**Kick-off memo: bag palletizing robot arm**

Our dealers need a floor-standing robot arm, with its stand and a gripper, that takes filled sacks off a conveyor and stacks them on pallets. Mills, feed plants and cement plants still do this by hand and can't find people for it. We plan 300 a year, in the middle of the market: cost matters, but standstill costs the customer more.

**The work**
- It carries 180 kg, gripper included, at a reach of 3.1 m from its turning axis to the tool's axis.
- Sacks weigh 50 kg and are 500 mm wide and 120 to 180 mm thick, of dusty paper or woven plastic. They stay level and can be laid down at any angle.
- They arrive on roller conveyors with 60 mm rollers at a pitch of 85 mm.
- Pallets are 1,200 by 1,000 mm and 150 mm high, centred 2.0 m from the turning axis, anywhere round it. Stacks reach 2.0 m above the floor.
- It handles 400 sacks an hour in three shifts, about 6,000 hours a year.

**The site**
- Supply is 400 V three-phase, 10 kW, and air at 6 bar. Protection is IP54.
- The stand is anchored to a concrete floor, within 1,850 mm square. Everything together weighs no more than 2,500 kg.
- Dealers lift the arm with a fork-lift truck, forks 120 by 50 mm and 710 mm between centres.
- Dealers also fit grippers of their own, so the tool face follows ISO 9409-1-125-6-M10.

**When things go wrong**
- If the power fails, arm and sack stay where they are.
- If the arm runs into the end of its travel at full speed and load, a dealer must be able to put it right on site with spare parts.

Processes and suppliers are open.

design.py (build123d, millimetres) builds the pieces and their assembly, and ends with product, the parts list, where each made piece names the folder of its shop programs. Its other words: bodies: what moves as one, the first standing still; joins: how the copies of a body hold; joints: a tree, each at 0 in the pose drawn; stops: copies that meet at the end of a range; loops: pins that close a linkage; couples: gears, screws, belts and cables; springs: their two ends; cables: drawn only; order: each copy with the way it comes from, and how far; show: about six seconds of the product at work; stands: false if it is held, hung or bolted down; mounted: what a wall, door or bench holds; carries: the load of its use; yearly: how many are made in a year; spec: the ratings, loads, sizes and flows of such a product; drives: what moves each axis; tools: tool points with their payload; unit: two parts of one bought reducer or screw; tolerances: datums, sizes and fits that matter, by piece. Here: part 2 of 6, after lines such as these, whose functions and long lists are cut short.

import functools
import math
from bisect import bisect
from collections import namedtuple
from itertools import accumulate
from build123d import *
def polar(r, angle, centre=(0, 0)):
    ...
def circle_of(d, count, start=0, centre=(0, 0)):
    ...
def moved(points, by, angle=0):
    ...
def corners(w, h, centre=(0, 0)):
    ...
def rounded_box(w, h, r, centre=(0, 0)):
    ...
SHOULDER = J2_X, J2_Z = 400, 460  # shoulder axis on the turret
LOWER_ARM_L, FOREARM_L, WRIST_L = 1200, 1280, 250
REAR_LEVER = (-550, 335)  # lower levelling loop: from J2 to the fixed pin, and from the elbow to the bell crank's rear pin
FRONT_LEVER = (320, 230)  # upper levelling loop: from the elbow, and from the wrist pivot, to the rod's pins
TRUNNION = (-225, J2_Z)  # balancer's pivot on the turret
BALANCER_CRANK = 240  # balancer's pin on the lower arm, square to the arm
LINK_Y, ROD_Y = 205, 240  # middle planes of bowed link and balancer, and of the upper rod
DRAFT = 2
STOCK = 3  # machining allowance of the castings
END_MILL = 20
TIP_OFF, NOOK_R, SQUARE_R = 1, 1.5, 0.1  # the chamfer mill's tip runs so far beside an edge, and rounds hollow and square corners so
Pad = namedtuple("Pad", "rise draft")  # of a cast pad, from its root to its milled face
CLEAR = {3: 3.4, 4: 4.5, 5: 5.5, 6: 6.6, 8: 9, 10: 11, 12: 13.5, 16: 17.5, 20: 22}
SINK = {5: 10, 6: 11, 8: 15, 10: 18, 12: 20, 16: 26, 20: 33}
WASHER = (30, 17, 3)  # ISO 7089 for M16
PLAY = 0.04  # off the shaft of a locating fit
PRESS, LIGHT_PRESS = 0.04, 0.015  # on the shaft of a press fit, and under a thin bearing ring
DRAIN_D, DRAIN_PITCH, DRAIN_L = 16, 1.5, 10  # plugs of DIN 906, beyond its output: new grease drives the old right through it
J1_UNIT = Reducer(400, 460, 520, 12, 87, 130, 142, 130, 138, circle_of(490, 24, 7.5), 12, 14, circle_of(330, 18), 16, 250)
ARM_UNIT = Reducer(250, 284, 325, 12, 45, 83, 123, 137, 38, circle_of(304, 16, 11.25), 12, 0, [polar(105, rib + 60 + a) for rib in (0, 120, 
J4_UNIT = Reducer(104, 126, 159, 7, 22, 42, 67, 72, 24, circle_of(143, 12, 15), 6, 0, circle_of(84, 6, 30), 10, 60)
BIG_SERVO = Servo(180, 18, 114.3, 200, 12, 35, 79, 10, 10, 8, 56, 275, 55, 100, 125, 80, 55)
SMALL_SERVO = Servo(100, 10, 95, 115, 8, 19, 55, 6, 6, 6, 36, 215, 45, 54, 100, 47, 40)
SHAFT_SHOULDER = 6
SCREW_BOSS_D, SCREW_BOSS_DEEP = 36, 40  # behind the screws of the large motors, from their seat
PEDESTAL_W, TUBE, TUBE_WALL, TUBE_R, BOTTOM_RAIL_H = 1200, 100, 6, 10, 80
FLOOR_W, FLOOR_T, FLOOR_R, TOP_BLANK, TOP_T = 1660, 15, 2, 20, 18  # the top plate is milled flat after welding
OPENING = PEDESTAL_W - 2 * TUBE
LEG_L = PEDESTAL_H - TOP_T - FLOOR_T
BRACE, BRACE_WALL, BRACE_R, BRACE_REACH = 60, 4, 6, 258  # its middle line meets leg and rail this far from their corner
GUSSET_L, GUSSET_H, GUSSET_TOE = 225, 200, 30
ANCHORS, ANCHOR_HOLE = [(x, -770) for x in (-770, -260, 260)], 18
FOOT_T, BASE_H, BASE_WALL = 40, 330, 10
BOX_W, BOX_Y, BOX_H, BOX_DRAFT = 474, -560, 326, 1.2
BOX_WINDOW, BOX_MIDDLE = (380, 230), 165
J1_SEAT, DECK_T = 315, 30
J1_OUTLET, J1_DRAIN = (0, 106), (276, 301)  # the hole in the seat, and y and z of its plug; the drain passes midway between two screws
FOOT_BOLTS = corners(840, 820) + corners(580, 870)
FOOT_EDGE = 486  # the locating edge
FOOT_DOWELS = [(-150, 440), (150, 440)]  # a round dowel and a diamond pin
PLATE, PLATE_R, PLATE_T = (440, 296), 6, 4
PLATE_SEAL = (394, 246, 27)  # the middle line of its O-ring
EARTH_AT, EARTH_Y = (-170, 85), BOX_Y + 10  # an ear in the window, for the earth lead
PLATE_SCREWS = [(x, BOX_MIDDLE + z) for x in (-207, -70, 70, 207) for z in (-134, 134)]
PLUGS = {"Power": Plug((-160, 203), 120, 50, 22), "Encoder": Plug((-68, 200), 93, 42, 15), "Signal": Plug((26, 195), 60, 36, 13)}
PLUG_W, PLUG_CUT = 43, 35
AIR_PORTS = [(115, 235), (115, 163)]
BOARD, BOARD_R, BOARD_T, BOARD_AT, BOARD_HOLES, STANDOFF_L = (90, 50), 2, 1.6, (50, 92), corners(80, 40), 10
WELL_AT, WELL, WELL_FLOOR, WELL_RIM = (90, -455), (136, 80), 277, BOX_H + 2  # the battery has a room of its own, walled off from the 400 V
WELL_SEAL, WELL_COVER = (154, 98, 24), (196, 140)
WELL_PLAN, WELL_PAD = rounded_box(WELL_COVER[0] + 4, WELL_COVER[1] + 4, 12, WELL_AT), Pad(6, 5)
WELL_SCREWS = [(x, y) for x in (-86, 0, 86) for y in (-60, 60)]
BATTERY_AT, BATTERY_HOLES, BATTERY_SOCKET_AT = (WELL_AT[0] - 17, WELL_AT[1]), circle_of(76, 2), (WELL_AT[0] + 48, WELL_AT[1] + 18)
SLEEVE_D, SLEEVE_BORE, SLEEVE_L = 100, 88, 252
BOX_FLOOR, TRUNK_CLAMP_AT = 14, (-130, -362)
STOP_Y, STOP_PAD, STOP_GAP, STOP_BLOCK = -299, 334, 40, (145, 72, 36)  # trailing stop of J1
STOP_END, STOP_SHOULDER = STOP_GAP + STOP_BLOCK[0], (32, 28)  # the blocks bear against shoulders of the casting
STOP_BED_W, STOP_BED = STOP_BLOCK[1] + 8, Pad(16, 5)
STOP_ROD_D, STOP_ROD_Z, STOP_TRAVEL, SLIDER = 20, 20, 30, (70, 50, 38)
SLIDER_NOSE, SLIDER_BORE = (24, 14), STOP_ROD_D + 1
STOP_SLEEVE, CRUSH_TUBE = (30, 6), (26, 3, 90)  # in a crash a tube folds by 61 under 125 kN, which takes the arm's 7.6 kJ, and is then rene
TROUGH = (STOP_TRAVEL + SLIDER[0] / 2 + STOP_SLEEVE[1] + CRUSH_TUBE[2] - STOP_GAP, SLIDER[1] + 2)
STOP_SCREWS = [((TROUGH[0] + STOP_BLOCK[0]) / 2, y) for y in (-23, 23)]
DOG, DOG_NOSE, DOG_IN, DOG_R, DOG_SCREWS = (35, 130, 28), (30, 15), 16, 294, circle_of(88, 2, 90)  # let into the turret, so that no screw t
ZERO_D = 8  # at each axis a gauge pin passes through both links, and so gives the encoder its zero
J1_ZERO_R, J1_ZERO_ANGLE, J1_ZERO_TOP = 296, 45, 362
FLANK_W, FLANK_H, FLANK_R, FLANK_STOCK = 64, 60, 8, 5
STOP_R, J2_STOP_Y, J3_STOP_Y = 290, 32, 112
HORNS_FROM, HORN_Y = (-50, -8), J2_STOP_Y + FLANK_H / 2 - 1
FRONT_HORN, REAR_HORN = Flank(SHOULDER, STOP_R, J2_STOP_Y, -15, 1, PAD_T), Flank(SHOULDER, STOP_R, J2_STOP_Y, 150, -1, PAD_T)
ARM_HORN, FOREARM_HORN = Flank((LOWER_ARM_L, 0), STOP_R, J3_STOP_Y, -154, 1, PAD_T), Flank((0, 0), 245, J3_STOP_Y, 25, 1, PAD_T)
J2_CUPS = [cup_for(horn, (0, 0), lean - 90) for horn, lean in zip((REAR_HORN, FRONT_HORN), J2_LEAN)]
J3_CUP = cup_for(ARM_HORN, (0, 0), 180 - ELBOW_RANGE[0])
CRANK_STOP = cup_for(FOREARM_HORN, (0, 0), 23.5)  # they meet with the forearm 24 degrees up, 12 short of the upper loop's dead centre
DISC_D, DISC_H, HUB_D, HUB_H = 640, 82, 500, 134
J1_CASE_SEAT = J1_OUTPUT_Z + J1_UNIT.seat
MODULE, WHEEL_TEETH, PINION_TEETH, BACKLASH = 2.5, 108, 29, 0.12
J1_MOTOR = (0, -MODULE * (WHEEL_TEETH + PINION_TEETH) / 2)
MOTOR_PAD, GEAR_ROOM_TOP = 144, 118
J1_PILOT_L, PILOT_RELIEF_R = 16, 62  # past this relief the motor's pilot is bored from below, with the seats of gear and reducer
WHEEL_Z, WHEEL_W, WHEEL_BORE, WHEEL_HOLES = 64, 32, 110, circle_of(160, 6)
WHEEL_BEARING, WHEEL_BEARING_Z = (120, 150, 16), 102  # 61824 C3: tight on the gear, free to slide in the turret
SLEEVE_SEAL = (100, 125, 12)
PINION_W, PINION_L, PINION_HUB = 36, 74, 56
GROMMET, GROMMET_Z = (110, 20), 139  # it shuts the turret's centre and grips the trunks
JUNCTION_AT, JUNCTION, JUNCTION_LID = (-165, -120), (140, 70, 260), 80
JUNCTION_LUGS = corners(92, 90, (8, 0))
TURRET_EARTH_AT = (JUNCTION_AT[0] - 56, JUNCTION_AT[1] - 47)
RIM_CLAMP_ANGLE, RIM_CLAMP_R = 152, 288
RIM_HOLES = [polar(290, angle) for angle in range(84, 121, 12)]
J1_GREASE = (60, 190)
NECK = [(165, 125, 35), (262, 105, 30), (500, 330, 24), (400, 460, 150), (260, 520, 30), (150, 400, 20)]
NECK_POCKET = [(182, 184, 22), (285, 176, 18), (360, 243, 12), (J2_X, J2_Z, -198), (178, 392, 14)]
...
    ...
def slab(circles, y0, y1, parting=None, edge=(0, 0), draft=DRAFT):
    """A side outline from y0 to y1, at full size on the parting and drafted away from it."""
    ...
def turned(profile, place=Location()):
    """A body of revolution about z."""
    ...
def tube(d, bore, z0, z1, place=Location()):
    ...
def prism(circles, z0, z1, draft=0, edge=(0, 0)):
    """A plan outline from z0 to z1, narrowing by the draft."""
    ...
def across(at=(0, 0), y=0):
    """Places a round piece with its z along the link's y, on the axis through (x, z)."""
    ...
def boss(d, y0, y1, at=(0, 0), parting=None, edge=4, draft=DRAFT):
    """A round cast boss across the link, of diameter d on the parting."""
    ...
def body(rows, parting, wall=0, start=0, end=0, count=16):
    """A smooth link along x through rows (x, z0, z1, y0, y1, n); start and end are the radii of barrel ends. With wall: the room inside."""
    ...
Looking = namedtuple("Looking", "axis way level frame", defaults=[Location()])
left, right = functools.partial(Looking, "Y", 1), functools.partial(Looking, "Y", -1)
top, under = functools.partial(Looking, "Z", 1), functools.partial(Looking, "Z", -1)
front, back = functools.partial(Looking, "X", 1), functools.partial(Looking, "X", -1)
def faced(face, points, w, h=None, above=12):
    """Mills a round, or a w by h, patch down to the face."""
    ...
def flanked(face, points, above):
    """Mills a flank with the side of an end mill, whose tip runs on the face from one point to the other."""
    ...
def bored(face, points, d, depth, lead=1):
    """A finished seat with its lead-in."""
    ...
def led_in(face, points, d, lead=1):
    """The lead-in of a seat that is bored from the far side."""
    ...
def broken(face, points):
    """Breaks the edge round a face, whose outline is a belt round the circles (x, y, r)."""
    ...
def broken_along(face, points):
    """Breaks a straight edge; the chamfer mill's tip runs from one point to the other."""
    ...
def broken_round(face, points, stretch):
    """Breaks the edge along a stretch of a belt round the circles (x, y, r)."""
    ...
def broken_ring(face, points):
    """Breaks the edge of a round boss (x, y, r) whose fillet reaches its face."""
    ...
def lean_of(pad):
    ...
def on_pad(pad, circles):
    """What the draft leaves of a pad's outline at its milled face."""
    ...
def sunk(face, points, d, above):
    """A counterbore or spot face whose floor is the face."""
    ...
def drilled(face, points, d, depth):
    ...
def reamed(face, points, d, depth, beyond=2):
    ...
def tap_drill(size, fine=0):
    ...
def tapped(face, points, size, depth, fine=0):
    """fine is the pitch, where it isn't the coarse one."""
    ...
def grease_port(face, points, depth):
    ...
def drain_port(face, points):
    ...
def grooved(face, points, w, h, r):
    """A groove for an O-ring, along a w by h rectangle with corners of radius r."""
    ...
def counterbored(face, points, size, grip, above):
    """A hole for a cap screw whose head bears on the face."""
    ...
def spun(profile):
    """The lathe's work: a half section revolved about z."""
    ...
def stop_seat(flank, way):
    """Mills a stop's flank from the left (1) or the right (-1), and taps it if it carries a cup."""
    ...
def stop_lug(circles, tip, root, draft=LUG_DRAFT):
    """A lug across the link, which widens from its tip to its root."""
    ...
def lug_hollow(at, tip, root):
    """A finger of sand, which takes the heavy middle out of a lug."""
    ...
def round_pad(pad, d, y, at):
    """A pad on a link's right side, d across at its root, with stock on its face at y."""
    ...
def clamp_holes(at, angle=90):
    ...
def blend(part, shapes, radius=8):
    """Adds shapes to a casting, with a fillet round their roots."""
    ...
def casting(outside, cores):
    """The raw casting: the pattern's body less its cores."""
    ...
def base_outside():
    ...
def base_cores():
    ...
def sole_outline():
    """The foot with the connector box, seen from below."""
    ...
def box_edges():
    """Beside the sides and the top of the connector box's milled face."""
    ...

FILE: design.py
@functools.cache
def make_base():
    with BuildPart() as base:
        add(casting(base_outside(), base_cores()))
        faced(under(0), [(0, -40)], 1120, 1120)
        faced(right(BOX_Y), [(0, BOX_MIDDLE)], BOX_W + 30, BOX_H + 40)
        broken(under(0), sole_outline())
        for edge in box_edges():
            broken_along(right(BOX_Y), edge)
        sunk(under(J1_SEAT - DECK_T + 1), J1_UNIT.output_holes, SINK[16], 6)
        drilled(under(0), FOOT_BOLTS, CLEAR[20], FOOT_T + 2)
        reamed(under(0), FOOT_DOWELS, 16, FOOT_T + 2)
        tapped(under(0), [TRUNK_CLAMP_AT], 10, BOX_FLOOR + 4)
        sunk(top(FOOT_T - 16), FOOT_BOLTS, SINK[20], 18)
        bored(top(J1_SEAT + PILOT_L), [(0, 0)], J1_UNIT.output, PILOT_L)
        bored(top(J1_SEAT), [(0, 0)], SLEEVE_D, DECK_T + 2)
        drilled(top(J1_SEAT), J1_UNIT.output_holes, CLEAR[16], DECK_T + 2)
        sunk(top(J1_DRAIN[1] - 8), [J1_OUTLET], 24, DECK_T)
        faced(top(STOP_PAD), [(0, STOP_Y - 6)], 240, STOP_BLOCK[1] + 14)
        faced(top(STOP_PAD), [(way * (STOP_END - 45), STOP_Y) for way in (1, -1)], 90.2, STOP_BLOCK[1] + 28, STOP_SHOULDER[1] + 2)
        broken_along(top(STOP_PAD), circle_of(2 * STOP_END - 16, 2, 0, (0, STOP_Y - STOP_BED_W / 2 + lean_of(STOP_BED) - TIP_OFF)))
        tapped(top(STOP_PAD), [(way * (STOP_GAP + x), STOP_Y + y) for way in (1, -1) for x, y in STOP_SCREWS], 10, 23)
        reamed(top(J1_ZERO_TOP), [polar(J1_ZERO_R, J1_ZERO_ANGLE)], ZERO_D, 20, 0)
        faced(top(WELL_RIM), [WELL_AT], WELL_COVER[0] + 20, WELL_COVER[1] + 20)
        broken(top(WELL_RIM), on_pad(WELL_PAD, WELL_PLAN))
        faced(top(WELL_FLOOR), [WELL_AT], WELL[0] - 8, WELL[1] - 8)
        grooved(top(WELL_RIM), [WELL_AT], *WELL_SEAL)
        tapped(top(WELL_RIM), moved(WELL_SCREWS, WELL_AT), 6, 14)
        tapped(top(WELL_FLOOR), moved(BATTERY_HOLES, BATTERY_AT), 4, 8)
        tapped(top(WELL_FLOOR), [BATTERY_SOCKET_AT], 16, 18, 1.5)
        sunk(left(J1_DRAIN[0]), [(0, J1_DRAIN[1])], 28, 34)
        drain_port(left(J1_DRAIN[0]), [(0, J1_DRAIN[1])])
        drilled(left(J1_DRAIN[0]), [(0, J1_DRAIN[1])], tap_drill(DRAIN_D, DRAIN_PITCH), J1_DRAIN[0] - J1_OUTLET[1])
        faced(left(FOOT_EDGE), [(0, FOOT_T / 2)], 900, FOOT_T + 20)
        for z in (-TIP_OFF, FOOT_T + TIP_OFF / 2):
            broken_along(left(FOOT_EDGE), circle_of(900, 2, 0, (0, z)))
        grooved(right(BOX_Y), [(0, BOX_MIDDLE)], *PLATE_SEAL)
        tapped(right(BOX_Y), PLATE_SCREWS, 6, 15)
        faced(right(EARTH_Y), [EARTH_AT], 28)
        tapped(right(EARTH_Y), [EARTH_AT], 6, 13)
    return base.part


def drum_core(at):
    """The room for an arm reducer and its input gear, with a print at each end; bosses keep the motor's screw holes out of the grease."""
    spigot, pilot = ARM_UNIT.body / 2 - STOCK, BIG_SERVO.pilot / 2 - STOCK
    seat, floor = CASE_SEAT + STOCK, MOTOR_FACE + MOTOR_WALL
    room = turned([
        (0, MOTOR_FACE - 50), (pilot - 3, MOTOR_FACE - 50), (pilot, MOTOR_FACE), (pilot, floor), (165, floor, 16), (165, CASE_SEAT - 42, 10), (spigot, CASE_SEAT - 42),
        (spigot, seat), (169, seat, -3), (169, DRUM_MOUTH - 5), (165, DRUM_MOUTH + 50), (0, DRUM_MOUTH + 50)], across(at))
    return room.cut(*[boss(SCREW_BOSS_D, floor - 3, MOTOR_FACE + SCREW_BOSS_DEEP, p, floor - 3, draft=5) for p in circle_of(BIG_SERVO.circle, 4, 45, at)])


def drum(at):
    """The housing of an arm reducer, with the pad for its motor."""
    shell = boss(DRUM_D + 4, MOTOR_FACE + 4, DRUM_MOUTH, at, 0, 0, 1.2)
    return shell.fillet(DRUM_R, shell.edges().filter_by(GeomType.CIRCLE).sort_by(Axis.Y)[:1]).fuse(round_pad(DRUM_PAD, DRUM_PAD_D, MOTOR_FACE, at))


def drum_seats(at):
    faced(left(CASE_SEAT), [at], ARM_UNIT.flange + 5)
    bored(left(CASE_SEAT), [at], ARM_UNIT.body, 44)
    tapped(left(CASE_SEAT), moved(ARM_UNIT.case_holes, at), 12, 25)
    bored(left(MOTOR_FACE + MOTOR_WALL), [at], BIG_SERVO.pilot, MOTOR_WALL + 1, 0)
    faced(right(MOTOR_FACE), [at], 330)
    broken(right(MOTOR_FACE), on_pad(DRUM_PAD, [(*at, DRUM_PAD_D / 2)]))
    led_in(right(MOTOR_FACE), [at], BIG_SERVO.pilot)
    tapped(right(MOTOR_FACE), circle_of(BIG_SERVO.circle, 4, 45, at), 12, 26)
    grease_port(right(MOTOR_FACE), moved([ARM_GREASE], at), 26)


TURRET_ZERO, HORN_ZERO = polar(J1_ZERO_R, J1_ZERO_ANGLE - 90), moved([J2_ZERO], (J2_X, J2_Z), 90)


@functools.cache
def turret_outside():
    with BuildPart() as turret:
        add(turned([(0, -STOCK - 10), (DISC_D / 2, -STOCK), (DISC_D / 2, DISC_H, 8), (HUB_D / 2, DISC_H + 8, 8), (HUB_D / 2, HUB_H, 12), (0, HUB_H + 12)]))
        add(slab(NECK, -118, 54, 0, (12, 12)))
        add([slab(NECK_POCKET, -130, -10, -130, (0, 8), 3), slab(NECK_POCKET, 10, 66, 66, (8, 0), 3)], mode=Mode.SUBTRACT)
        add([drum(SHOULDER), *(slab(horn, y, HORN_Y, 0, (4, 2)) for horn, y in zip(HORNS, HORNS_FROM))])
        add(lug_hollow(*HORN_HOLLOW, HORN_Y + 15), mode=Mode.SUBTRACT)
        add(turned([(0, HUB_H), (GROMMET[0] / 2 + 16, HUB_H), (GROMMET[0] / 2 + 14, GROMMET_Z + GROMMET[1] - 2, 4), (0, GROMMET_Z + GROMMET[1])]))
        add(slab(SPINE, SPINE_Y, ARCH_SEAT + STOCK, 0, (8, 0)))
        add([slab(SPINE_WINDOW, -60, 0, -60), slab(SPINE_WINDOW, 0, 60, 60)], mode=Mode.SUBTRACT)
        add(slab(rounded_box(MOTOR_PAD_W, 96, 12, (0, MOTOR_PAD + 12 - 48)), *MOTOR_PAD_Y, MOTOR_PAD_Y[1], (6, 0)))
        add(slab(rounded_box(150, 90, 12, (JUNCTION_AT[0] + 5, MOTOR_PAD + 8 - 45)), JUNCTION_AT[1] - 62, -30, -30, (6, 0)))
    return turret.part


@functools.cache
def turret_cores():
    seat, spigot, hole = J1_CASE_SEAT - STOCK, J1_UNIT.body / 2 - STOCK, SLEEVE_D / 2 + 4
    boss_r, boss_z, relief = WHEEL_BEARING[1] / 2 + 14, WHEEL_BEARING_Z - STOCK, J1_CASE_SEAT + J1_PILOT_L - 7
    with BuildPart() as gear_room:
        add(turned([(0, -90), (DISC_D / 2 + 6, -60), (DISC_D / 2 + 6, -STOCK), (298, -STOCK), (298, DISC_H - 18, -6), (268, DISC_H - 18, -6), (268, seat, -3), (spigot, seat), (spigot, GEAR_ROOM_TOP, 8), (boss_r + 8, GEAR_ROOM_TOP), (boss_r, boss_z), (hole, boss_z), (hole, 162), (0, 169)]))
        add([prism(rounded_box(70, DOG[1] + 70, 6, (DOG_R + 12, 0)), -20, DISC_H), tube(32, 0, -20, DISC_H, Pos(*TURRET_ZERO)), tube(36, 0, DISC_H - 30, DISC_H, Pos(*polar(RIM_CLAMP_R, RIM_CLAMP_ANGLE)))], mode=Mode.SUBTRACT)
        add([tube(SCREW_BOSS_D, 0, MOTOR_PAD - SCREW_BOSS_DEEP, MOTOR_PAD, Pos(*p)) for p in circle_of(BIG_SERVO.circle, 4, 45, J1_MOTOR)[:2]], mode=Mode.SUBTRACT)
        add(turned([(0, relief), (PILOT_RELIEF_R, relief, -8), (PILOT_RELIEF_R, GEAR_ROOM_TOP + 1, -3), (0, GEAR_ROOM_TOP + 1)], Pos(*J1_MOTOR)))
        add(tube(BIG_SERVO.pilot - 2 * STOCK, 0, GEAR_ROOM_TOP, MOTOR_PAD + 20, Pos(*J1_MOTOR)) & turret_outside())
    return [gear_room.part, drum_core((J2_X, J2_Z))]


def motor_pad_edges():
    """Beside the outer and the front edge of the J1 motor's pad."""
    outer, inner = [(MOTOR_PAD_W / 2 - lean_of(Pad(MOTOR_PAD_Y[1] - y, DRAFT)) + TIP_OFF, y) for y in (MOTOR_PAD_Y[0] - TIP_OFF / 2, -75)]
    return [(-outer[0], outer[1]), outer], [outer, inner]


@functools.cache
def make_turret():
    rim_clamp = polar(RIM_CLAMP_R, RIM_CLAMP_ANGLE)
    with BuildPart() as turret:
        add(casting(turret_outside(), turret_cores()))
        drum_seats((J2_X, J2_Z))
        faced(left(ARCH_SEAT), [(-170, 294)], 330, 262)
        broken_round(left(ARCH_SEAT), on_pad(Pad(ARCH_SEAT, DRAFT), SPINE), slice(5, 8))
        reamed(left(ARCH_SEAT), ARCH_DOWELS, 12, 18, 0)
        counterbored(right(SPINE_Y + 2), ARCH_BOLTS, 16, ARCH_SEAT - SPINE_Y, 4)
        faced(under(0), [(0, 0)], DISC_D + 10)
        broken(under(0), [(0, 0, DISC_D / 2)])
        faced(under(J1_CASE_SEAT), [(0, 0)], J1_UNIT.flange + 8)
        bored(under(J1_CASE_SEAT), [(0, 0)], J1_UNIT.body, J1_PILOT_L)
        faced(under(WHEEL_BEARING_Z), [(0, 0)], 200)
        bored(under(WHEEL_BEARING_Z), [(0, 0)], WHEEL_BEARING[1], WHEEL_BEARING[2] + 1)
        bored(under(WHEEL_BEARING_Z + WHEEL_BEARING[2] + 1), [(0, 0)], SLEEVE_SEAL[1], SLEEVE_SEAL[2] + 2)
        bored(under(GEAR_ROOM_TOP), [J1_MOTOR], BIG_SERVO.pilot, MOTOR_PAD - GEAR_ROOM_TOP + 1, 0)
        tapped(under(J1_CASE_SEAT), J1_UNIT.case_holes, 12, 24)
        faced(under(DOG_IN), [(DOG_R, 0)], 90, DOG[1] + 0.2, DOG_IN + 2)
        tapped(under(DOG_IN), moved(DOG_SCREWS, (DOG_R, 0)), 16, 42)
        reamed(under(0), [TURRET_ZERO], ZERO_D, DISC_H + 6)
        reamed(left(HORN_Y), HORN_ZERO, ZERO_D, HORN_Y - HORNS_FROM[1] + 2)
        for horn in (FRONT_HORN, REAR_HORN):
            stop_seat(horn, 1)
        faced(top(MOTOR_PAD), [(-66, J1_MOTOR[1] - 3)], 350, 220, 16)
        for edge in motor_pad_edges():
            broken_along(top(MOTOR_PAD), edge)
        led_in(top(MOTOR_PAD), [J1_MOTOR], BIG_SERVO.pilot, 0.5)
        tapped(top(MOTOR_PAD), circle_of(BIG_SERVO.circle, 4, 45, J1_MOTOR), 12, 26)
        tapped(top(MOTOR_PAD), [*moved(JUNCTION_LUGS, JUNCTION_AT), TURRET_EARTH_AT], 6, 13)
        tapped(top(DISC_H + 5), RIM_HOLES, 12, 14)
        sunk(top(DISC_H - 1), [rim_clamp], 40, 10)
        tapped(top(DISC_H - 1), [rim_clamp], 10, 18)
        sunk(top(HUB_H), [J1_GREASE], 24, 12)
        grease_port(top(HUB_H), [J1_GREASE], 20)
    return turret.part


def arch_section(w, z0, z1, r, near_r, far_r):
    """The arch's cross-section, drawn out along x; near_r and far_r round its lower corners."""
    near, far = LINK_Y - w / 2, LINK_Y + w / 2
    outline = [(far - r, z1 - r, r), (near + r, z1 - r, r), (near + near_r, z0 + near_r, near_r), (far - far_r, z0 + far_r, far_r)]
    return Solid.extrude(Plane.YZ.offset(-500) * belt(outline), (700, 0, 0))


@functools.cache
def arch_outside():
    y0, y1 = LINK_Y - ARCH_W / 2, LINK_Y + ARCH_W / 2
    with BuildPart() as arch:
        add([slab(ARCH, y0 - STOCK, y1, LINK_Y, (0, 8), ARCH_DRAFT), slab(ARCH_SILL, y0 - STOCK, y1 - 4, LINK_Y, draft=ARCH_DRAFT)])
        add(arch_section(ARCH_W + 10, SILL_LOW - 5, ARCH_TOP + 36, ARCH_R, 2, SILL_R), mode=Mode.INTERSECT)
        add(slab(SILL_RIB, LINK_Y - 12, LINK_Y + 12, edge=(4, 4)))
        blend(arch, boss(176, y1 - 20, y1 + 10, TRUNNION, y1 - 20, 7, 3))
        add(slab(rounded_box(76, 40, 14, ((HANGER_SCREWS[0][0] + HANGER_SCREWS[1][0]) / 2, HANGER_SCREWS[0][1])), y1 - 10, y1 + 2 + STOCK, y1 - 10))
        add(slab(ARCH_LUG, *LUG_Y, LINK_Y, (8, 8)))
    return arch.part


@functools.cache
def arch_cores():
    room = arch_section(ARCH_ROOM, SILL_TOP, ARCH_TOP, ARCH_R - 35, SILL_INNER_R, SILL_INNER_R) & slab(rounded_box(420, 600, 20, (-175, 490)), 0, 410, LINK_Y)
    slot = slab(rounded_box(230, 140, 12, (LOW_PIN[0], LOW_PIN[1] + 24)), *LUG_SLOT, LINK_Y) + boss(EYE_D + 14, *LUG_SLOT, LOW_PIN, LINK_Y, 0)
    sill = slab(rounded_box(*SILL_ROOM, 16, SILL_AT), *SILL_ROOM_Y, LINK_Y, (8, 8), 0.5) + boss(SILL_CORE_HOLE, -50, 430, SILL_AT, LINK_Y, 0, 1.2)
    return [room, slot, sill]


def pin_seat(face, at, bore, depth):
    """The recess, screw holes and bore for the flange and neck of a pin."""
    faced(face, [at], PIN_FLANGE_D + 2, above=16)
    bored(face, [at], bore, depth)
    tapped(face, moved(PIN_HOLES, at), 6, 15)


def fork_seat(sides, at):
    """Both cheeks of a fork are bored in line."""
    drilled(left(sides[1]), [at], FORK_BORE - 0.5, sides[1] - sides[0] + 2)
    pin_seat(left(sides[1] - FORK_RECESS), at, FORK_BORE, sides[1] - sides[0] - FORK_RECESS + 1)


@functools.cache
def make_arch():
    y0, y1 = LINK_Y - ARCH_W / 2, LINK_Y + ARCH_W / 2
    with BuildPart() as arch:
        add(casting(arch_outside(), arch_cores()))
        drilled(left(y1 + 14), [TRUNNION], PIN_NECK_D - 0.5, ARCH_W + 20)
        pin_seat(left(y1), TRUNNION, PIN_NECK_D, ARCH_W + 1)
        fork_seat(LUG_Y, LOW_PIN)
        faced(left(y1 + 2), [(-102, 368)], 96, 56)
        tapped(left(y1 + 2), HANGER_SCREWS, 8, 14)
        tapped(left(y1), ARCH_HOLES, 12, 18)
        faced(right(y0), [(-178, 435)], 330, 570)
        for outline, stretch in (([ARCH_SILL[1], *ARCH[1:], ARCH[0]], slice(2, -2)), (SILL_EDGE, slice(-3))):
            broken_round(right(y0), on_pad(Pad(ARCH_W / 2, ARCH_DRAFT), outline), stretch)
        tapped(right(y0), moved(PIN_HOLES, TRUNNION), 6, 15)
        tapped(right(y0), ARCH_BOLTS, 16, 36)
        reamed(right(y0), ARCH_DOWELS, 12, 18, 0)
    return arch.part


ALONG_X = Rot(0, 90, 0)


@functools.cache
def balancer_can_outside():
    """About its trunnions, with x along the rod."""
    r, end = CAN_D / 2, CAN_FRONT + STOCK
    with BuildPart() as can:
        add(turned([(0, CAN_BACK - 9), (r, CAN_BACK, 24), (r, end), (0, end + 5)], ALONG_X))
        blend(can, [boss(100, *sorted((way * 120, way * (CAN_PAD + STOCK))), parting=way * 120, edge=0, draft=10) for way in (1, -1)])
        blend(can, turned([(0, r - 8), (19, r - 8), (15, r + LIFTING_BOSS_H - 2, 4), (0, r + LIFTING_BOSS_H)], Pos(*LIFTING_BOSS)))
    return can.part


@functools.cache
def balancer_can_cores():
    r, floor, end = CAN_BORE / 2, CAN_BACK + CAN_END_T, CAN_FRONT + STOCK
    return [turned([(0, floor - 5), (r, floor, 12), (r, CAN_FRONT - 50), (CAN_MOUTH / 2 - STOCK, CAN_FRONT - 34), (CAN_MOUTH / 2 - STOCK, end), (CAN_D / 2 + 4, end), (CAN_D / 2 + 4, end + 200), (0, end + 225)], ALONG_X)]


@functools.cache
def make_balancer_can():
    with BuildPart() as can:
        add(casting(balancer_can_outside(), balancer_can_cores()))
        for face in (left(CAN_PAD), right(-CAN_PAD)):
            faced(face, [(0, 0)], 110)
            bored(face, [(0, 0)], BUSH_D, BUSH_L)
        faced(back(CAN_BACK - 3.5), [(0, 0)], CAN_END_RECESS[0] + 30)
        bored(back(CAN_BACK - 3.5), [(0, 0)], *CAN_END_RECESS, 0)
        faced(front(CAN_FRONT), [(0, 0)], CAN_D + 10)
        bored(front(CAN_FRONT), [(0, 0)], CAN_MOUTH, 44)
        tapped(front(CAN_FRONT), HEAD_SCREWS, 8, 22)
        tapped(top(CAN_D / 2 + LIFTING_BOSS_H), [LIFTING_BOSS], 12, 22)
    return can.part

@functools.cache
def lower_arm_outside():
    with BuildPart() as arm:
        add(body(ARM_ROWS, LINK_Y, start=FOOT_R, end=CHEEK_R, count=44))
        add(slab(ARM_LUG, *ARM_LUG_Y, LINK_Y, (14, 14)))
        add([boss(44, 70, 132, at, 70, 10, 6) for at in LUG_DIMPLES], mode=Mode.SUBTRACT)
        add(slab(ARM_CHANNEL, CHANNEL_FLOOR, 360, 360, (10, 0), 20), mode=Mode.SUBTRACT)
        add([round_pad(pad, d, ARM_FACE, at) for pad, d, at in ARM_HUBS])
        add([stop_lug(J2_LUG, J2_STOP_Y - FLANK_H / 2, 112), stop_lug(ARM_WEDGE, J3_STOP_Y - FLANK_H / 2, LINK_Y, 1.2)])
        add(slab(rounded_box(60, 40, 10, (J3_DRAIN[0] - 29, 0)), J3_DRAIN[1] - 18, CHEEK_Y + 3, CHEEK_Y + 3, (4, 0), 1.2))
        add(boss(DIMPLE[0] + 8, ARM_FACE - 20, DIMPLE[1], (LOWER_ARM_L, 0), ARM_FACE - 20, 10, 5), mode=Mode.SUBTRACT)
        add([round_pad(ARM_PAD, COVER_PAD_D, ARM_WINDOW_Y, at) for at in ARM_WINDOWS])
        add([slab(rounded_box(*ARM_CLAMP_SEAT, at), ARM_CLAMP_Y - ARM_PAD.rise, ARM_CLAMP_Y + STOCK, ARM_CLAMP_Y - ARM_PAD.rise, draft=ARM_PAD.draft) for at in ARM_CLAMPS])
    return arm.part


@functools.cache
def lower_arm_cores():
    r, hub, hollow = RECESS_D / 2, RECESS_HUB[0] / 2, RECESS_HUB[1] / 2
    with BuildPart() as recess:
        add(turned([(0, RECESS_FLOOR), (r - 7, RECESS_FLOOR, 10), (r, 320), (r - 4, 400), (0, 400)], across()))
        add(turned([(hollow - 3, RECESS_FLOOR - 5), (hub + 4, RECESS_FLOOR - 5), (hub, RECESS_HUB_TOP, 6), (hollow, RECESS_HUB_TOP, 6)], across()), mode=Mode.SUBTRACT)
        add([Rot(0, angle, 0) * slab(rounded_box(130, RIB_T + 6, 5, (hub + 55, 0)), RECESS_FLOOR - 5, RECESS_HUB_TOP - 20, RECESS_FLOOR - 5, draft=1.5) for angle in (0, 120, 240)], mode=Mode.SUBTRACT)
    with BuildPart() as room:
        add(body([(*row[:4], CHANNEL_FLOOR, row[5]) for row in ARM_ROWS[1:6]], LINK_Y, ARM_WALL))
        add(slab([(x - 20, z - 14, radius) for x, z, radius in ARM_SCOOP], CHEEK_Y - ARM_WALL, 380, LINK_Y, draft=0.5), mode=Mode.SUBTRACT)
        add(slab(CHEEK_ROOT, 60, CHEEK_ROOT_Y, 60, (0, 8)), mode=Mode.SUBTRACT)
        add([boss(RECESS_D + 2 * ARM_WALL, 60, 380, edge=0, draft=0.2), boss(80, ARM_SLOT[0] - ARM_WALL, ARM_SLOT[1] + ARM_WALL, (112, 176))], mode=Mode.SUBTRACT)
        add([boss(36, 60, CHEEK_Y - 5, at, 60, 0) for at in ARM_ZEROS], mode=Mode.SUBTRACT)
        add([slab(J2_RIB, 60, J2_RIB_Y, 60, (0, 8), 1.5), slab(WEDGE_RIB, 60, J3_STOP_Y + FLANK_H / 2 + 8, 60, (0, 8))], mode=Mode.SUBTRACT)
        add(lug_hollow(*J2_LUG_HOLLOW, J2_RIB_Y + 15))
        add([boss(WINDOW_D + 4, 40, 140, at, 140, 0) for at in ARM_WINDOWS])
    groove = [(GROOVE[0] / 2, OUTPUT_SCREW_SEAT + STOCK, 5), (GROOVE[1] / 2, OUTPUT_SCREW_SEAT + STOCK, 5), (GROOVE[1] / 2 + 2, CHEEK_Y + 9), (GROOVE[0] / 2 - 2, CHEEK_Y + 9)]
    scoop = slab(ARM_SCOOP, CHEEK_Y, 375, LINK_Y, (SCOOP_BLEND, 0)) + turned(groove, across((LOWER_ARM_L, 0)))
    slot = slab([(-215, 320, 15), (-215, 105, 15), (0, 0, -172), (125, 200, 15), (125, 320, 15)], *ARM_SLOT, LINK_Y)
    return [room.part, recess.part, scoop, slot]


def hub_outlines():
    """The milled faces of the lower arm's hubs; at the elbow, the gauge pin's boss runs into the rim."""
    shoulder, elbow, shoulder_boss, elbow_boss = [on_pad(pad, [(*at, d / 2)]) for pad, d, at in ARM_HUBS]
    far, near = [circle[0][2] + NOOK_R + 0.02 for circle in (elbow, elbow_boss)]
    beside = math.degrees(math.acos((far**2 + J3_ZERO_R**2 - near**2) / (2 * far * J3_ZERO_R)))
    before, after = [[(*polar(far, J3_ZERO_ANGLE + way * beside, (LOWER_ARM_L, 0)), -NOOK_R)] for way in (-1, 1)]
    return shoulder, shoulder_boss, elbow + before + elbow_boss + after


@functools.cache
def make_lower_arm():
    ends = [(0, 0), (LOWER_ARM_L, 0)]
    with BuildPart() as arm:
        add(casting(lower_arm_outside(), lower_arm_cores()))
        faced(right(ARM_FACE), ends, ARM_HUB_D + 10)
        for flank in (*J2_CUPS, ARM_HORN):
            stop_seat(flank, -1)
        faced(right(ARM_FACE), ARM_ZEROS, 40)
        bored(right(ARM_FACE), ends, ARM_UNIT.output, PILOT_L)
        reamed(right(ARM_FACE), ARM_ZEROS[:1], ZERO_D, 20, 0)
        reamed(right(ARM_FACE), ARM_ZEROS[1:], ZERO_D, CHEEK_Y - ARM_FACE + 1)
        drain_port(left(RECESS_FLOOR), ends[:1])
        drilled(right(OUTPUT_Y), ends[:1], 12, RECESS_FLOOR - OUTPUT_Y - DRAIN_L)
        drain_port(front(J3_DRAIN[0]), [(J3_DRAIN[1], 0)])
        drilled(front(J3_DRAIN[0]), [(J3_DRAIN[1], 0)], 12, J3_DRAIN[0] - LOWER_ARM_L - DIMPLE[0] / 2 + 10)
        faced(right(ARM_WINDOW_Y), ARM_WINDOWS, COVER_PAD_D + 4)
        tapped(right(ARM_WINDOW_Y), [p for at in ARM_WINDOWS for p in moved(COVER_HOLES, at)], 6, 12)
        holes = [p for at in ends for p in moved(ARM_UNIT.output_holes, at)]
        sunk(left(OUTPUT_SCREW_SEAT), holes, WASHER[0] + 3, 8)
        drilled(left(OUTPUT_SCREW_SEAT), holes, CLEAR[16], OUTPUT_SCREW_SEAT - OUTPUT_Y + 2)
        faced(left(CHEEK_Y - 2), ends[1:], AXLE_FLANGE_D + 10)
        bored(left(CHEEK_Y - 2), ends[1:], AXLE_FLANGE_D, CHEEK_Y - 2 - AXLE_SEAT)
        tapped(left(AXLE_SEAT), moved(AXLE_HOLES, ends[1]), 10, 25)
        fork_seat(ARM_LUG_Y, (0, BALANCER_CRANK))
        faced(left(ARM_CLAMP_Y), ARM_CLAMPS, 56, 124)
        tapped(left(ARM_CLAMP_Y), [p for at in ARM_CLAMPS for p in clamp_holes(at)], 6, 14)
        for outline in hub_outlines():
            broken(right(ARM_FACE), outline)
        for at in ARM_WINDOWS:
            broken(right(ARM_WINDOW_Y), on_pad(ARM_PAD, [(*at, COVER_PAD_D / 2)]))
        for at in ARM_CLAMPS:
            broken(left(ARM_CLAMP_Y), on_pad(ARM_PAD, rounded_box(*ARM_CLAMP_SEAT, at)))
    return arm.part


@functools.cache
def forearm_outside():
    rise, draft = FOREARM_CLAMP_PAD
    with BuildPart() as arm:
        add(body(FOREARM_ROWS, 0, end=TIP_R, count=37))
        add(drum((0, 0)))
        add(stop_lug(FOREARM_LUG, J3_STOP_Y + FLANK_H / 2, 0))
        add(boss(FOREARM_BOSS_D, FOREARM_BOSS_Y - 10, FOREARM_BOSS_Y, FOREARM_BOSS, FOREARM_BOSS_Y - 10, 2, 10))
        add(boss(92, -TIP_Y - STOCK, TIP_Y + STOCK, (FOREARM_L, 0), edge=0))
        blend(arm, [round_pad(FOREARM_WINDOW_PAD, COVER_PAD_D, y, at) for at, y in FOREARM_WINDOWS])
        blend(arm, [slab(rounded_box(*FOREARM_CLAMP_SEAT, at), y - STOCK, y + rise, y + rise, draft=draft) for at, y in FOREARM_CLAMPS])
    return arm.part


@functools.cache
def forearm_cores():
    with BuildPart() as room:
        add(body([(192, -128, 128, -113, 52, 7), *FOREARM_ROWS[2:4], (1235, -56, 56, -69, 69, 7)], 0, FOREARM_WALL))
        add(slab(FOREARM_RIB, FOREARM_RIB_Y, 80, 80, (8, 0)), mode=Mode.SUBTRACT)
        add(lug_hollow(*FOREARM_LUG_HOLLOW, FOREARM_RIB_Y - 15))
        add([boss(WINDOW_D + 4, y - 45, y + 55, at, y + 55, 0) for at, y in FOREARM_WINDOWS])
    return [room.part, drum_core((0, 0)), boss(PIN_D - 2 * STOCK, -TIP_Y - 35, TIP_Y + 35, (FOREARM_L, 0), edge=0, draft=1)]


@functools.cache
def make_forearm():
    tip = [(FOREARM_L, 0)]
    with BuildPart() as arm:
        add(casting(forearm_outside(), forearm_cores()))
        drum_seats((0, 0))
        tapped(right(MOTOR_FACE), [FOREARM_EARTH_AT], 6, 13)
        for flank in (J3_CUP, FOREARM_HORN):
            stop_seat(flank, 1)
        tapped(left(FOREARM_BOSS_Y), [FOREARM_BOSS], 6, 7)
        reamed(left(DRUM_MOUTH), [polar(J3_ZERO_R, J3_ZERO_ANGLE + 90)], ZERO_D, 20, 0)
        faced(left(TIP_Y), tip, 100)
        drilled(left(TIP_Y), tip, PIN_D - 0.5, 2 * TIP_Y + 5)
        bored(left(TIP_Y), tip, PIN_D, 2 * TIP_Y + 1)
        faced(right(-TIP_Y), tip, 100)
        for at, y in FOREARM_WINDOWS:
            faced(right(y), [at], COVER_PAD_D + 4)
            broken(right(y), on_pad(FOREARM_WINDOW_PAD, [(*at, COVER_PAD_D / 2)]))
            tapped(right(y), moved(COVER_HOLES, at), 6, 11)
        for at, y in FOREARM_CLAMPS:
            faced(right(y), [at], 56, 120)
            broken(right(y), on_pad(FOREARM_CLAMP_PAD, rounded_box(*FOREARM_CLAMP_SEAT, at)))
            tapped(right(y), clamp_holes(at), 6, 12)
    return arm.part


FRONT_PRONG = ROD_Y - EYE_W / 2 - EYE_GAP  # the faces on which the studs' collars bear
REAR_PRONG = LINK_Y + EYE_W / 2 + EYE_GAP


def stud_seat(face, at):
    """The face and bore for a stud, and on the far side the recess for its end plate."""
    far = Looking("Y", -face.way, face.level - face.way * (PRONG_W - END_PLATE_T))
    faced(face, [at], EYE_D + 12)
    bored(face, [at], PIN_D, PRONG_W - END_PLATE_T + 2)
    faced(far, [at], END_PLATE_D + 4, above=END_PLATE_T + 10)


@functools.cache
def bell_crank_outside():
    y0, y1 = CRANK_Y
    with BuildPart() as crank:
        add(slab(CRANK, y0 + 4, y1, CRANK_PARTING, (8, 12)))
        add(slab(rounded_box(260, 420, 25, (CRANK_NOTCH_X + 130, 150)), FRONT_PRONG - 2, y1 + 10, y1 + 10, (10, 0)), mode=Mode.SUBTRACT)
        blend(crank, boss(CRANK_HUB_D, y0, y1 + 2 + STOCK, parting=CRANK_PARTING, edge=3, draft=CRANK_HUB.draft), 4)
        add(boss(CRANK_PRONG_D, FRONT_PRONG - PRONG_W, FRONT_PRONG + STOCK, FRONT_LEVER, FRONT_PRONG - CRANK_PRONG.rise, 3))
        add(stop_lug(CRANK_LUG, CRANK_STOP.y - FLANK_H / 2, y0 + 15))
        add(boss(EYE_D - 16, y1 - 20, REAR_PRONG + PRONG_W, REAR_LEVER, y1 - 20, 3))
    return crank.part


@functools.cache
def bell_crank_cores():
    notch = slab([(-640, 120, 20), (CRANK_THIN_X - 60, 20, 20), (CRANK_THIN_X, 330, 20), (-640, 440, 20)], CRANK_Y[0] - 15, REAR_PRONG - STOCK, CRANK_PARTING, (0, 10))
    pocket = slab(CRANK_POCKET, CRANK_Y[0] - 30, CRANK_Y[1] - 18, CRANK_PARTING, (0, 6)) + slab(CRANK_HOLLOW, CRANK_HOLLOW_Y, CRANK_Y[1] - 25, CRANK_HOLLOW_Y, (10, 10))
    pocket += lug_hollow(*CRANK_LUG_HOLLOW, CRANK_HOLLOW_Y + 20)
    return [notch, pocket, boss(CRANK_SEAL[1] - 2 * STOCK, CRANK_Y[0] - 35, CRANK_Y[1] + 40, parting=CRANK_PARTING, edge=0)]


@functools.cache
def make_bell_crank():
    hub, mouth = [(0, 0)], CRANK_Y[1] + 2
    with BuildPart() as crank:
        add(casting(bell_crank_outside(), bell_crank_cores()))
        faced(left(mouth), hub, CRANK_HUB_D + 4)
        bored(left(mouth), hub, CRANK_BEARING.od, mouth - CRANK_CUP_Y)
        bored(left(CRANK_CUP_Y), hub, CRANK_SEAL[1], CRANK_CUP_Y - CRANK_Y[0] + 2, 0)
        tapped(left(mouth), CRANK_CAP_HOLES, 5, 14)
        stud_seat(left(FRONT_PRONG), FRONT_LEVER)
        stud_seat(right(REAR_PRONG), REAR_LEVER)
        stop_seat(CRANK_STOP, -1)
        broken_ring(left(mouth), on_pad(CRANK_HUB, [(0, 0, CRANK_HUB_D / 2)]))
        broken(left(FRONT_PRONG), on_pad(CRANK_PRONG, [(*FRONT_LEVER, CRANK_PRONG_D / 2)]))
    return crank.part


def eye_boss(at, y):
    return boss(EYE_D, y - EYE_W / 2 - STOCK, y + EYE_W / 2, at, y, 0)


def eye_seat(face, at):
    """The bore of a rod eye, from the side of its cap."""
    faced(face, at, EYE_D + 6)
    for centre in at:
        broken_ring(face, on_pad(Pad(EYE_W / 2, DRAFT), [(*centre, EYE_D / 2)]))
    bored(face, at, EYE_BEARING[1], EYE_W - EYE_LIP)
    bored(Looking("Y", face.way, face.level - face.way * (EYE_W - EYE_LIP)), at, EYE_LIP_D, EYE_LIP + 1, 0)
    tapped(face, [p for centre in at for p in moved(CAP_HOLES, centre)], 5, 14)


def eye_core(at, y):
    return boss(EYE_LIP_D - 2 * STOCK, y - EYE_W, y + EYE_W, at, y, 0)


LINK_ENDS = [(0, 0), (LOWER_ARM_L, 0)]


@functools.cache
def bowed_link_outside():
    with BuildPart() as link:
        add(body(BOW_ROWS, LINK_Y, count=20))
        blend(link, [eye_boss(at, LINK_Y) for at in LINK_ENDS])
    return link.part


def bowed_link_cores():
    return [eye_core(at, LINK_Y) for at in LINK_ENDS]


@functools.cache
def make_bowed_link():
    with BuildPart() as link:
        add(casting(bowed_link_outside(), bowed_link_cores()))
        eye_seat(right(LINK_Y - EYE_W / 2), LINK_ENDS)
    return link.part


@functools.cache
def rod_eye_outside():
    half, spigot = ROD_W / 2, ROD_W / 2 - ROD_WALL - 1.5
    with BuildPart() as eye:
        add(eye_boss((0, 0), 0))
        blend(eye, slab([(20, -half - 2, 6), (120, -half - 202, -200), (ROD_SHANK_L - 6, -half + 6, 6), (ROD_SHANK_L - 6, half - 6, 6), (120, half + 202, -200), (20, half + 2, 6)], -half, half, 0, (5, 5)))
        add(slab(rounded_box(ROD_SPIGOT_L + 20, 2 * spigot, 8, (ROD_SHANK_L + ROD_SPIGOT_L / 2 - 10, 0)), -half + 1.5, half - 1.5, 0))
        add(boss(ROD_BOSS_D, -half - ROD_BOSS_H, 2 - half, ROD_BOSS, 2 - half, 2, 10))
    return eye.part


def rod_eye_cores():
    return [eye_core((0, 0), 0)]


@functools.cache
def make_rod_eye():
    flat = ROD_W / 2 - ROD_WALL - 0.1
    with BuildPart() as eye:
        add(casting(rod_eye_outside(), rod_eye_cores()))
        eye_seat(right(-EYE_W / 2), [(0, 0)])
        tapped(right(-ROD_W / 2 - ROD_BOSS_H), [ROD_BOSS], 8, 14)
        for face in (right(-flat), left(flat)):
            faced(face, [(ROD_SHANK_L + 54, 0)], 110, 80)
        drilled(right(-flat), [(x, 0) for x in ROD_BOLTS], 10.2, 2 * flat + 2)
    return eye.part


def wrist_barrel():
    r, neck = WRIST_D / 2, WRIST_NECK_D / 2
    return turned([(0, J4_SEAT - STOCK - 3), (neck, J4_SEAT - STOCK), (neck, WRIST_LOW - 1, 4), (r, WRIST_LOW, 6), (r, WRIST_TOP, WRIST_TOP_R), (0, WRIST_TOP + 5)], Pos(WRIST_L, 0, 0))


def leaning(y0, s0, y1, s1):
    """All to the right of a face that steps out from y0 to y1 between s0 and s1 along the wrist's lever."""
    face = Face(Wire.make_polygon([(-300, -150), (600, -150), (600, y1), (s1, y1), (s0, y0), (-300, y0)]))
    face = face.fillet_2d(60, [v for v in face.vertices() if v.X in (s0, s1)])
    return Rot(0, -WRIST_LEAN, 0) * Pos(0, 0, -400) * Solid.extrude(face, (0, 0, 800))


@functools.cache
def wrist_housing_outside():
    with BuildPart() as wrist:
        add(slab(WRIST_LEVER, 0, FRONT_PRONG + STOCK, 0, draft=1.2))
        add(leaning(CHEEK_FACE, 190, FRONT_PRONG + STOCK + 8, 345), mode=Mode.INTERSECT)
        add(slab(WRIST_CHEEK, -CHEEK_FACE, 0, 0, (8, 0), 1.2))
        add(wrist_barrel())
        blend(wrist, boss(EYE_D, -CHEEK_OUT - STOCK, CHEEK_OUT + STOCK, edge=0, draft=WRIST_HUB.draft))
        add(slab(WRIST_PAD, CHEEK_FACE - 2, CHEEK_FACE + 5, CHEEK_FACE - 2, (0, 2), 10))
        add(slab(rounded_box(20, 60, 3, (ZERO_BAR_X + STOCK - 10, J4_SEAT + 28)), -ZERO_BAR[1] / 2 - 2, ZERO_BAR[1] / 2 + 2))
    return wrist.part


@functools.cache
def wrist_housing_cores():
    with BuildPart() as fork:
        add(slab([(-85, -70, 20), *WRIST_WEB, (405, 140, 20), (405, 310, 20), (250, 310, 20), (-85, 80, 20)], -CHEEK_IN, CHEEK_IN + 100, 0))
        add(leaning(CHEEK_IN, 225, FRONT_PRONG - PRONG_W, 335), mode=Mode.INTERSECT)
        add(slab(WRIST_WINDOW, -CHEEK_OUT, CHEEK_OUT, 0, draft=1.2))
        add(wrist_barrel(), mode=Mode.SUBTRACT)
    room, spigot, pilot = WRIST_ROOM / 2, J4_UNIT.body / 2 - STOCK, SMALL_SERVO.pilot / 2 - STOCK
    gutter = [(J4_PAD_D / 2, J4_MOTOR_Z + STOCK), (J4_PAD_D / 2 + 1, GUTTER_Z, 5), (room, GUTTER_Z, 5)]
    bore = turned([(0, J4_SEAT - 54), (spigot, J4_SEAT - 50), (spigot, J4_MOTOR_Z - J4_MOTOR_WALL, 8), (pilot, J4_MOTOR_Z - J4_MOTOR_WALL), (pilot, J4_MOTOR_Z + STOCK), *gutter, (room, WRIST_TOP + 20), (0, WRIST_TOP + 24)], Pos(WRIST_L, 0, 0))
    return [fork.part, bore]


@functools.cache
def make_wrist_housing():
    pivot, axis = [(0, 0)], [(WRIST_L, 0)]
    with BuildPart() as wrist:
        add(casting(wrist_housing_outside(), wrist_housing_cores()))
        faced(left(CHEEK_OUT), pivot, EYE_D + 6)
        bored(left(CHEEK_OUT), pivot, WRIST_BEARING.od, 2 * CHEEK_OUT + 1)
        faced(right(-CHEEK_OUT), pivot, EYE_D + 6)
        for face in (left(CHEEK_OUT), right(-CHEEK_OUT)):
            broken(face, on_pad(WRIST_HUB, [(0, 0, EYE_D / 2)]))
            tapped(face, CAP_HOLES, 5, 14)
        stud_seat(left(FRONT_PRONG), FRONT_LEVER)
        broken_round(left(FRONT_PRONG), on_pad(WRIST_HUB._replace(rise=FRONT_PRONG), WRIST_LEVER), slice(5, 6))
        sunk(right(-CHEEK_SPOT), [WRIST_CLAMP], 32, 6)
        tapped(right(-CHEEK_SPOT), [WRIST_CLAMP], 10, 14)
        faced(right(-CHEEK_SPOT), [WRIST_EARTH_AT], 44, above=6)
        tapped(right(-CHEEK_SPOT), [WRIST_EARTH_AT], 6, 13)
        sunk(right(-CHEEK_SPOT), [J4_GREASE], 24, 6)
        grease_port(right(-CHEEK_SPOT), [J4_GREASE], 12)
        drilled(right(-CHEEK_SPOT), [J4_GREASE], 6, 55)
        tapped(left(CHEEK_FACE + 5), WRIST_PAD_HOLES, 8, 14)
        for face in (front(WRIST_L + WRIST_D / 2), back(WRIST_L - WRIST_D / 2)):
            drilled(face, [(0, WEEP_Z)], WEEP_D, (WRIST_D - WRIST_ROOM) / 2 + 9)
        flanked(under(ZERO_BAR_TOP + 1), circle_of(2 * ZERO_BAR[1], 2, 90, (ZERO_BAR_X + END_MILL / 2, 0)), ZERO_BAR_TOP - J4_SEAT + 2 * STOCK)
        reamed(front(ZERO_BAR_X), ZERO_BAR_DOWELS, 6, 11, 0)
        tapped(front(ZERO_BAR_X), [ZERO_BAR_SCREW], 6, 12)
        faced(under(J4_SEAT), axis, WRIST_NECK_D + 18)
        broken(under(J4_SEAT), [(WRIST_L, 0, WRIST_NECK_D / 2), *((ZERO_BAR_X - 2, way * ZERO_BAR[1] / 2, 2) for way in (-1, 1))])
        bored(under(J4_SEAT), axis, J4_UNIT.body, 34)
        tapped(under(J4_SEAT), moved(J4_UNIT.case_holes, axis[0]), 6, 17)
        bored(under(J4_MOTOR_Z - J4_MOTOR_WALL), axis, SMALL_SERVO.pilot, J4_MOTOR_WALL + 1, 0)
        faced(top(J4_MOTOR_Z), axis, J4_PAD_D + 4)
        bored(top(J4_MOTOR_Z), axis, *J4_SEAL_STEP, 0)
        tapped(top(J4_MOTOR_Z), circle_of(SMALL_SERVO.circle, 4, 45, axis[0]), 8, 17)
    return wrist.part


# ================================================================ pedestal
def hollow_section(w, h, wall, r, length):
    """A length of square or rectangular tube along z."""
    with BuildPart() as bar:
        with BuildSketch():
            RectangleRounded(w, h, r)
            RectangleRounded(w - 2 * wall, h - 2 * wall, r - wall, mode=Mode.SUBTRACT)
        extrude(amount=length)
    return bar.part


def make_leg():
    return hollow_section(TUBE, TUBE, TUBE_WALL, TUBE_R, LEG_L)


def make_top_rail():
    return hollow_section(TUBE, TUBE, TUBE_WALL, TUBE_R, OPENING)


def make_bottom_rail():
    return hollow_section(TUBE, BOTTOM_RAIL_H, TUBE_WALL, TUBE_R, OPENING)


BRACE_L = BRACE_REACH * math.sqrt(2)


def make_brace():
    with BuildPart() as brace:
        add(Pos(0, 0, -BRACE_L) * hollow_section(BRACE, BRACE, BRACE_WALL, BRACE_R, 2 * BRACE_L))
        for way in (1, -1):
            split(bisect_by=Plane((0, 0, way * BRACE_L / 2), z_dir=(1, 0, way)), keep=Keep.BOTTOM)
    return brace.part


def make_floor_strip():
    wide = (FLOOR_W - OPENING) / 2
    outline = rounded_box(FLOOR_W - wide, wide, FLOOR_R, (-wide / 2, (wide - FLOOR_W) / 2))
    with BuildPart() as strip:
        with BuildSketch():
            add(belt(outline))
            with Locations(ANCHORS):
                Circle(ANCHOR_HOLE / 2, mode=Mode.SUBTRACT)
        extrude(amount=FLOOR_T)
        broken(top(FLOOR_T), outline)
    return strip.part


def make_gusset():
    with BuildPart() as gusset:
        with BuildSketch() as outline:
            Polygon((0, 0), (GUSSET_L, 0), (GUSSET_L, GUSSET_TOE), (GUSSET_TOE, GUSSET_H), (0, GUSSET_H), align=None)
            fillet([v for v in outline.vertices() if v.X > 0 and v.Y > 0], 8)
        extrude(amount=FLOOR_T)
    return gusset.part


def make_top_plate():
    with BuildPart() as plate:
        with BuildSketch():
            RectangleRounded(PEDESTAL_W, PEDESTAL_W, TUBE_R)
            with Locations(FOOT_BOLTS):
                Circle(CLEAR[20] / 2, mode=Mode.SUBTRACT)
        extrude(amount=TOP_BLANK)
        faced(top(TOP_T), [(0, 0)], PEDESTAL_W + 20, PEDESTAL_W + 20)
        for face in (under(0), top(TOP_T)):
            broken(face, rounded_box(PEDESTAL_W, PEDESTAL_W, TUBE_R))
        reamed(top(TOP_T), FOOT_DOWELS, 16, TOP_T + 2)
    return plate.part


# ================================================================ in and on the base
def on_plate(at):
    return (at[0], at[1] - BOX_MIDDLE)


def plug_screws(plug):
    return corners(32, plug.length + 10, on_plate(plug.at))


BOARD_POSTS = [(BOARD_AT[0] + x, BOARD_AT[1] - BOX_MIDDLE + y) for x, y in BOARD_HOLES]


def make_connector_plate():
    with BuildPart() as plate:
        with BuildSketch():
            RectangleRounded(*PLATE, PLATE_R)
            with Locations([on_plate(p) for p in PLATE_SCREWS]):
                Circle(CLEAR[6] / 2, mode=Mode.SUBTRACT)
            with Locations([on_plate(p) for p in AIR_PORTS]):
                Circle(12.5 / 2, mode=Mode.SUBTRACT)
            for plug in PLUGS.values():
                with Locations(on_plate(plug.at)):
                    RectangleRounded(PLUG_CUT, plug.length - 12, 2, mode=Mode.SUBTRACT)  # cut-out of DIN EN 175301-801
        extrude(amount=PLATE_T)
        for face in (top(PLATE_T), under(0)):
            broken(face, rounded_box(*PLATE, PLATE_R))
        tapped(top(PLATE_T), [p for plug in PLUGS.values() for p in plug_screws(plug)], 4, PLATE_T + 2)
        tapped(top(PLATE_T), BOARD_POSTS, 3, PLATE_T + 2)
    return plate.part


def make_battery_cover():
    with BuildPart() as cover:
        with BuildSketch():
            RectangleRounded(*WELL_COVER, 10)
            with Locations(WELL_SCREWS):
                Circle(CLEAR[6] / 2, mode=Mode.SUBTRACT)
        extrude(amount=PLATE_T)
    return cover.part


def make_battery_board():
    with BuildPart() as board:
        with BuildSketch():
            RectangleRounded(*BOARD, BOARD_R)
            with Locations(BOARD_HOLES):
                Circle(1.6, mode=Mode.SUBTRACT)
        extrude(amount=BOARD_T)
    return board.part

def make_cable_sleeve():
    r, bore = SLEEVE_D / 2, SLEEVE_BORE / 2
    with BuildPart() as sleeve:
        spun([(bore, 0, -1), (r + PRESS, 0, -1), (r + PRESS, DECK_T), (r + 5, DECK_T), (r + 5, DECK_T + 8), (r, DECK_T + 8), (r, SLEEVE_L - 3), (r - 1.5, SLEEVE_L), (bore, SLEEVE_L, -1.5)])
    return sleeve.part


def make_stop_block():
    with BuildPart() as block:
        Box(*STOP_BLOCK, align=(Align.MIN, Align.CENTER, Align.MIN))
        faced(top(-0.5), [(TROUGH[0] / 2 - 10, 0)], TROUGH[0] + 20, TROUGH[1], STOP_BLOCK[2] + 1)
        counterbored(top(STOP_BLOCK[2] - 11), STOP_SCREWS, 10, STOP_BLOCK[2] - 9, 12)
        drilled(front(STOP_BLOCK[0]), [(0, STOP_ROD_Z)], STOP_ROD_D, STOP_BLOCK[0] - TROUGH[0] + 1)
    return block.part


def make_crush_tube():
    with BuildPart() as crush:
        with BuildSketch():
            Circle(CRUSH_TUBE[0] / 2)
            Circle(CRUSH_TUBE[0] / 2 - CRUSH_TUBE[1], mode=Mode.SUBTRACT)
        extrude(amount=CRUSH_TUBE[2])
    return crush.part


def make_stop_rod():
    half = STOP_END - 0.1
    with BuildPart() as rod:
        spun([(0, -half), (STOP_ROD_D / 2 - 0.05, -half, -1), (STOP_ROD_D / 2 - 0.05, half, -1), (0, half)])
    return rod.part


def make_stop_slider():
    with BuildPart() as slider:
        Box(*SLIDER[:2], SLIDER[2] + SLIDER_NOSE[1], align=(Align.CENTER, Align.CENTER, Align.MIN))
        faced(top(SLIDER[2]), circle_of(SLIDER_NOSE[0] + 60, 2), 60, SLIDER[1] + 30, SLIDER_NOSE[1] + 1)
        bored(front(SLIDER[0] / 2), [(0, STOP_ROD_Z)], SLIDER_BORE, SLIDER[0] + 2, 0.5)
    return slider.part


def make_stop_dog():
    with BuildPart() as dog:
        Box(*DOG[:2], DOG[2] + DOG_NOSE[1], align=(Align.CENTER, Align.CENTER, Align.MIN))
        faced(top(DOG[2]), circle_of(DOG_NOSE[0] + 60, 2, 90), DOG[0] + 30, 60, DOG_NOSE[1] + 1)
        counterbored(top(DOG[2] - 17), DOG_SCREWS, 16, DOG[2] - 15, 18)
    return dog.part


# ================================================================ the first gear stage of J1
def gear_teeth(teeth, z0, z1):
    """Cuts involute gaps of 20 degrees round a blank, with a tooth on x."""
    pitch = MODULE * teeth / 2
    base, root, tip = pitch * math.cos(math.radians(20)), pitch - 1.25 * MODULE, pitch + MODULE + 0.3
    involute = lambda r: math.tan(a := math.acos(min(base / r, 1))) - a
    half_gap = lambda r: math.degrees((math.pi * MODULE / 2 + BACKLASH) / (2 * pitch) - involute(pitch) + involute(r))
    flanks = [[Vector(polar(r, 180 / teeth + way * half_gap(r))) for r in (root, pitch, tip)] for way in (1, -1)]
    gap = Face(Wire([Edge.make_three_point_arc(*flanks[0]), Edge.make_line(flanks[0][2], flanks[1][2]), Edge.make_three_point_arc(*flanks[1][::-1]), Edge.make_line(flanks[1][0], flanks[0][0])]))
    cutter = Solid.extrude(Pos(0, 0, z0 - 1) * gap, (0, 0, z1 - z0 + 2))
    add([Rot(0, 0, 360 * k / teeth) * cutter for k in range(teeth)], mode=Mode.SUBTRACT)


def make_centre_gear():
    tip, seat, shoulder = MODULE * (WHEEL_TEETH + 2) / 2, (WHEEL_BEARING[0] + LIGHT_PRESS) / 2, WHEEL_BEARING_Z - WHEEL_Z
    high = shoulder + WHEEL_BEARING[2] - 0.5
    with BuildPart() as gear:
        spun([(WHEEL_BORE / 2, 0, -1), (tip, 0, -0.5), (tip, WHEEL_W, -0.5), (seat + 4, WHEEL_W), (seat + 4, shoulder), (seat, shoulder), (seat, high, -1), (WHEEL_BORE / 2, high, -0.5)])
        counterbored(top(WHEEL_W - 10), WHEEL_HOLES, 8, WHEEL_W - 8, 11)
        gear_teeth(WHEEL_TEETH, 0, WHEEL_W)
    return gear.part


def keyway_top(servo):
    return servo.shaft / 2 + servo.key_h / 2 - 0.7  # DIN 6885


def keyway(servo, z0, z1):
    with Locations((0, 0, z0)):
        Box(keyway_top(servo), servo.key_w, z1 - z0, align=(Align.MIN, Align.CENTER, Align.MIN), mode=Mode.SUBTRACT)


def make_pinion():
    tip, bore, end = MODULE * (PINION_TEETH + 2) / 2, BIG_SERVO.shaft / 2, SHAFT_SHOULDER + PINION_L
    with BuildPart() as pinion:
        spun([(bore, SHAFT_SHOULDER, -0.5), (PINION_HUB / 2, SHAFT_SHOULDER, -1), (PINION_HUB / 2, end - PINION_W), (tip, end - PINION_W, -0.5), (tip, end, -0.5), (bore, end, -0.5)])
        keyway(BIG_SERVO, SHAFT_SHOULDER, end)
        gear_teeth(PINION_TEETH, end - PINION_W, end)
    return pinion.part


# ================================================================ pins, caps and spacers of the pivots
PIN_R = (PIN_D - PLAY) / 2
JOURNAL_R = PIN_D / 2
RING_SETBACK = (EYE_BEARING[2] - EYE_RING_W) / 2
COLLAR_L = EYE_GAP + EYE_LIP - RING_SETBACK


def make_stud():
    back_end, nose = END_PLATE_T - PRONG_W + 0.5, COLLAR_L + EYE_BEARING[2] - 0.5
    with BuildPart() as stud:
        spun([(0, back_end), (PIN_R, back_end, -1), (PIN_R, 0), (END_PLATE_D / 2, 0), (END_PLATE_D / 2, COLLAR_L), (JOURNAL_R, COLLAR_L), (JOURNAL_R, nose, -1), (0, nose)])
        tapped(top(nose), [(0, 0)], 10, 23)
        tapped(under(back_end), [(0, 0)], 10, 23)
    return stud.part
